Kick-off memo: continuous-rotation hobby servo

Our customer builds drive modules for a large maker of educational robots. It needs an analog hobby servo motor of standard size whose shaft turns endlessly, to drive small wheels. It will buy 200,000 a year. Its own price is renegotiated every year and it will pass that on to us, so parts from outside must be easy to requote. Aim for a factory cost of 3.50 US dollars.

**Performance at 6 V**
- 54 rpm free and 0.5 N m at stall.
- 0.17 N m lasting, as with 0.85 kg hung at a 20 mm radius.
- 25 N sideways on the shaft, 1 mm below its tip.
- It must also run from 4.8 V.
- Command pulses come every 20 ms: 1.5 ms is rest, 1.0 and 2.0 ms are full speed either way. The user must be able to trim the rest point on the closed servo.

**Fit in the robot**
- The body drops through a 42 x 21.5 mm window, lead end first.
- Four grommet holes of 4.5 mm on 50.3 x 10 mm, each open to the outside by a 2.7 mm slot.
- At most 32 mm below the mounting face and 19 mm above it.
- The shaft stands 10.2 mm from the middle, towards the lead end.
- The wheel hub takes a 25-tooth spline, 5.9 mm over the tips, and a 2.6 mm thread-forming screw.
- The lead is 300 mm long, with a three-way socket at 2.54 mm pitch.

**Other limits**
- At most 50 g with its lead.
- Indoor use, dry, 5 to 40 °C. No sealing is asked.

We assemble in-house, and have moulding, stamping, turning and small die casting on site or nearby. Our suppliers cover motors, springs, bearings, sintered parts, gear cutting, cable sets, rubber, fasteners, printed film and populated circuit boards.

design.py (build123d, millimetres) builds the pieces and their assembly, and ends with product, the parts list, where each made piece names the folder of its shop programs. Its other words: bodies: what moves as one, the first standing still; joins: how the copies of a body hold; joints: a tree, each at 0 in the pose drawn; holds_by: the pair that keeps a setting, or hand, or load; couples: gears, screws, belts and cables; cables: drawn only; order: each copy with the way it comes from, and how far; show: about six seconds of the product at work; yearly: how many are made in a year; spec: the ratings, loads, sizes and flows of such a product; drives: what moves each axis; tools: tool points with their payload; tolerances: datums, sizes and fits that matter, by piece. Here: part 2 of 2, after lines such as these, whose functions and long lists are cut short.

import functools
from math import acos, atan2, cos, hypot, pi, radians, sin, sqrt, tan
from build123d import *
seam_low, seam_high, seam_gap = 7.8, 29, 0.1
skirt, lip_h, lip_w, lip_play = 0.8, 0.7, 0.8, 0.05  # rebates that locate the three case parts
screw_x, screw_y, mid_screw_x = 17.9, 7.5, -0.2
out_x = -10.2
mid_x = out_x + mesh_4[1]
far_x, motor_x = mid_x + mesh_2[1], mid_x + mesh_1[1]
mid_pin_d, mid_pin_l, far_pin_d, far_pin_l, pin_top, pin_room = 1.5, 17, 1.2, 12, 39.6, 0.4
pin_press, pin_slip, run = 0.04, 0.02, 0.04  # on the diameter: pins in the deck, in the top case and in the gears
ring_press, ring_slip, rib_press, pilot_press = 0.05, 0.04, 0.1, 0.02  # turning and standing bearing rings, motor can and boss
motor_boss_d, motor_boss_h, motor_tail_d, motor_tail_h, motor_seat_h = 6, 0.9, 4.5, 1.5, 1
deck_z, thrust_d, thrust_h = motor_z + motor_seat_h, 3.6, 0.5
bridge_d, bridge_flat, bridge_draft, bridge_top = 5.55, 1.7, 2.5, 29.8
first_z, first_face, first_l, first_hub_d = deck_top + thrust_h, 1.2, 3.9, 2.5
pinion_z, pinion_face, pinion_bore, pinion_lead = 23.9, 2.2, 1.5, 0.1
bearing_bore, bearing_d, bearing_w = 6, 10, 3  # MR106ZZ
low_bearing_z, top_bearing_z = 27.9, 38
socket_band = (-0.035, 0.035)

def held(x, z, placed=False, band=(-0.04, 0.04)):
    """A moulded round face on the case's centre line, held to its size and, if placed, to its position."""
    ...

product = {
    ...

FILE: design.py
    # Each case's gear axes are pins in one mould insert, set and trimmed from the middle one, so that every centre distance holds within 0.06.
    # Seats and bores are trimmed to bands in which a press fit stays tight and a slip or running fit free.
    "tolerances": {
        "Middle case": {"datums": [[screw_x - 1, screw_y - 0.8, seam_high + lip_h], [mid_x + (mid_pin_d - pin_press) / 2, 0, first_z - 1]],
                        "features": [held(mid_x, first_z - 1, band=socket_band), held(far_x, bridge_top - 1, True, socket_band),
                                     held(motor_x + (motor_boss_d - pilot_press) / 2, deck_z - 0.4, True),
                                     held(out_x + (bearing_bore - ring_slip) / 2, low_bearing_z + 1, True)]},
        "Top case": {"datums": [[screw_x - 1, screw_y - 0.8, seam_high + lip_h], [mid_x + (mid_pin_d + pin_slip) / 2, 0, pin_top - 0.5]],
                     "features": [held(mid_x, pin_top - 0.5, band=socket_band), held(far_x, pin_top - 0.5, True, socket_band),
                                  held(out_x + (bearing_d + ring_slip) / 2, top_bearing_z + 1, True, (-0.03, 0.07))]},
        "Output gear": {"features": [held((bearing_d - ring_press) / 2, 1, band=(-0.06, 0.04)), held((bearing_bore + ring_press) / 2, top_bearing_z - low_bearing_z + 1)]},
        "Motor pinion": {"features": [{"at": [0, 0, pinion_face / 2], "size": "H9"}]},
        **{gear: {"features": [{"at": [0, 0, z], "size": [-0.02, 0.05]}]} for gear, z in (("First gear", 2), ("Second gear", 8), ("Third gear", 4))},
    },
}
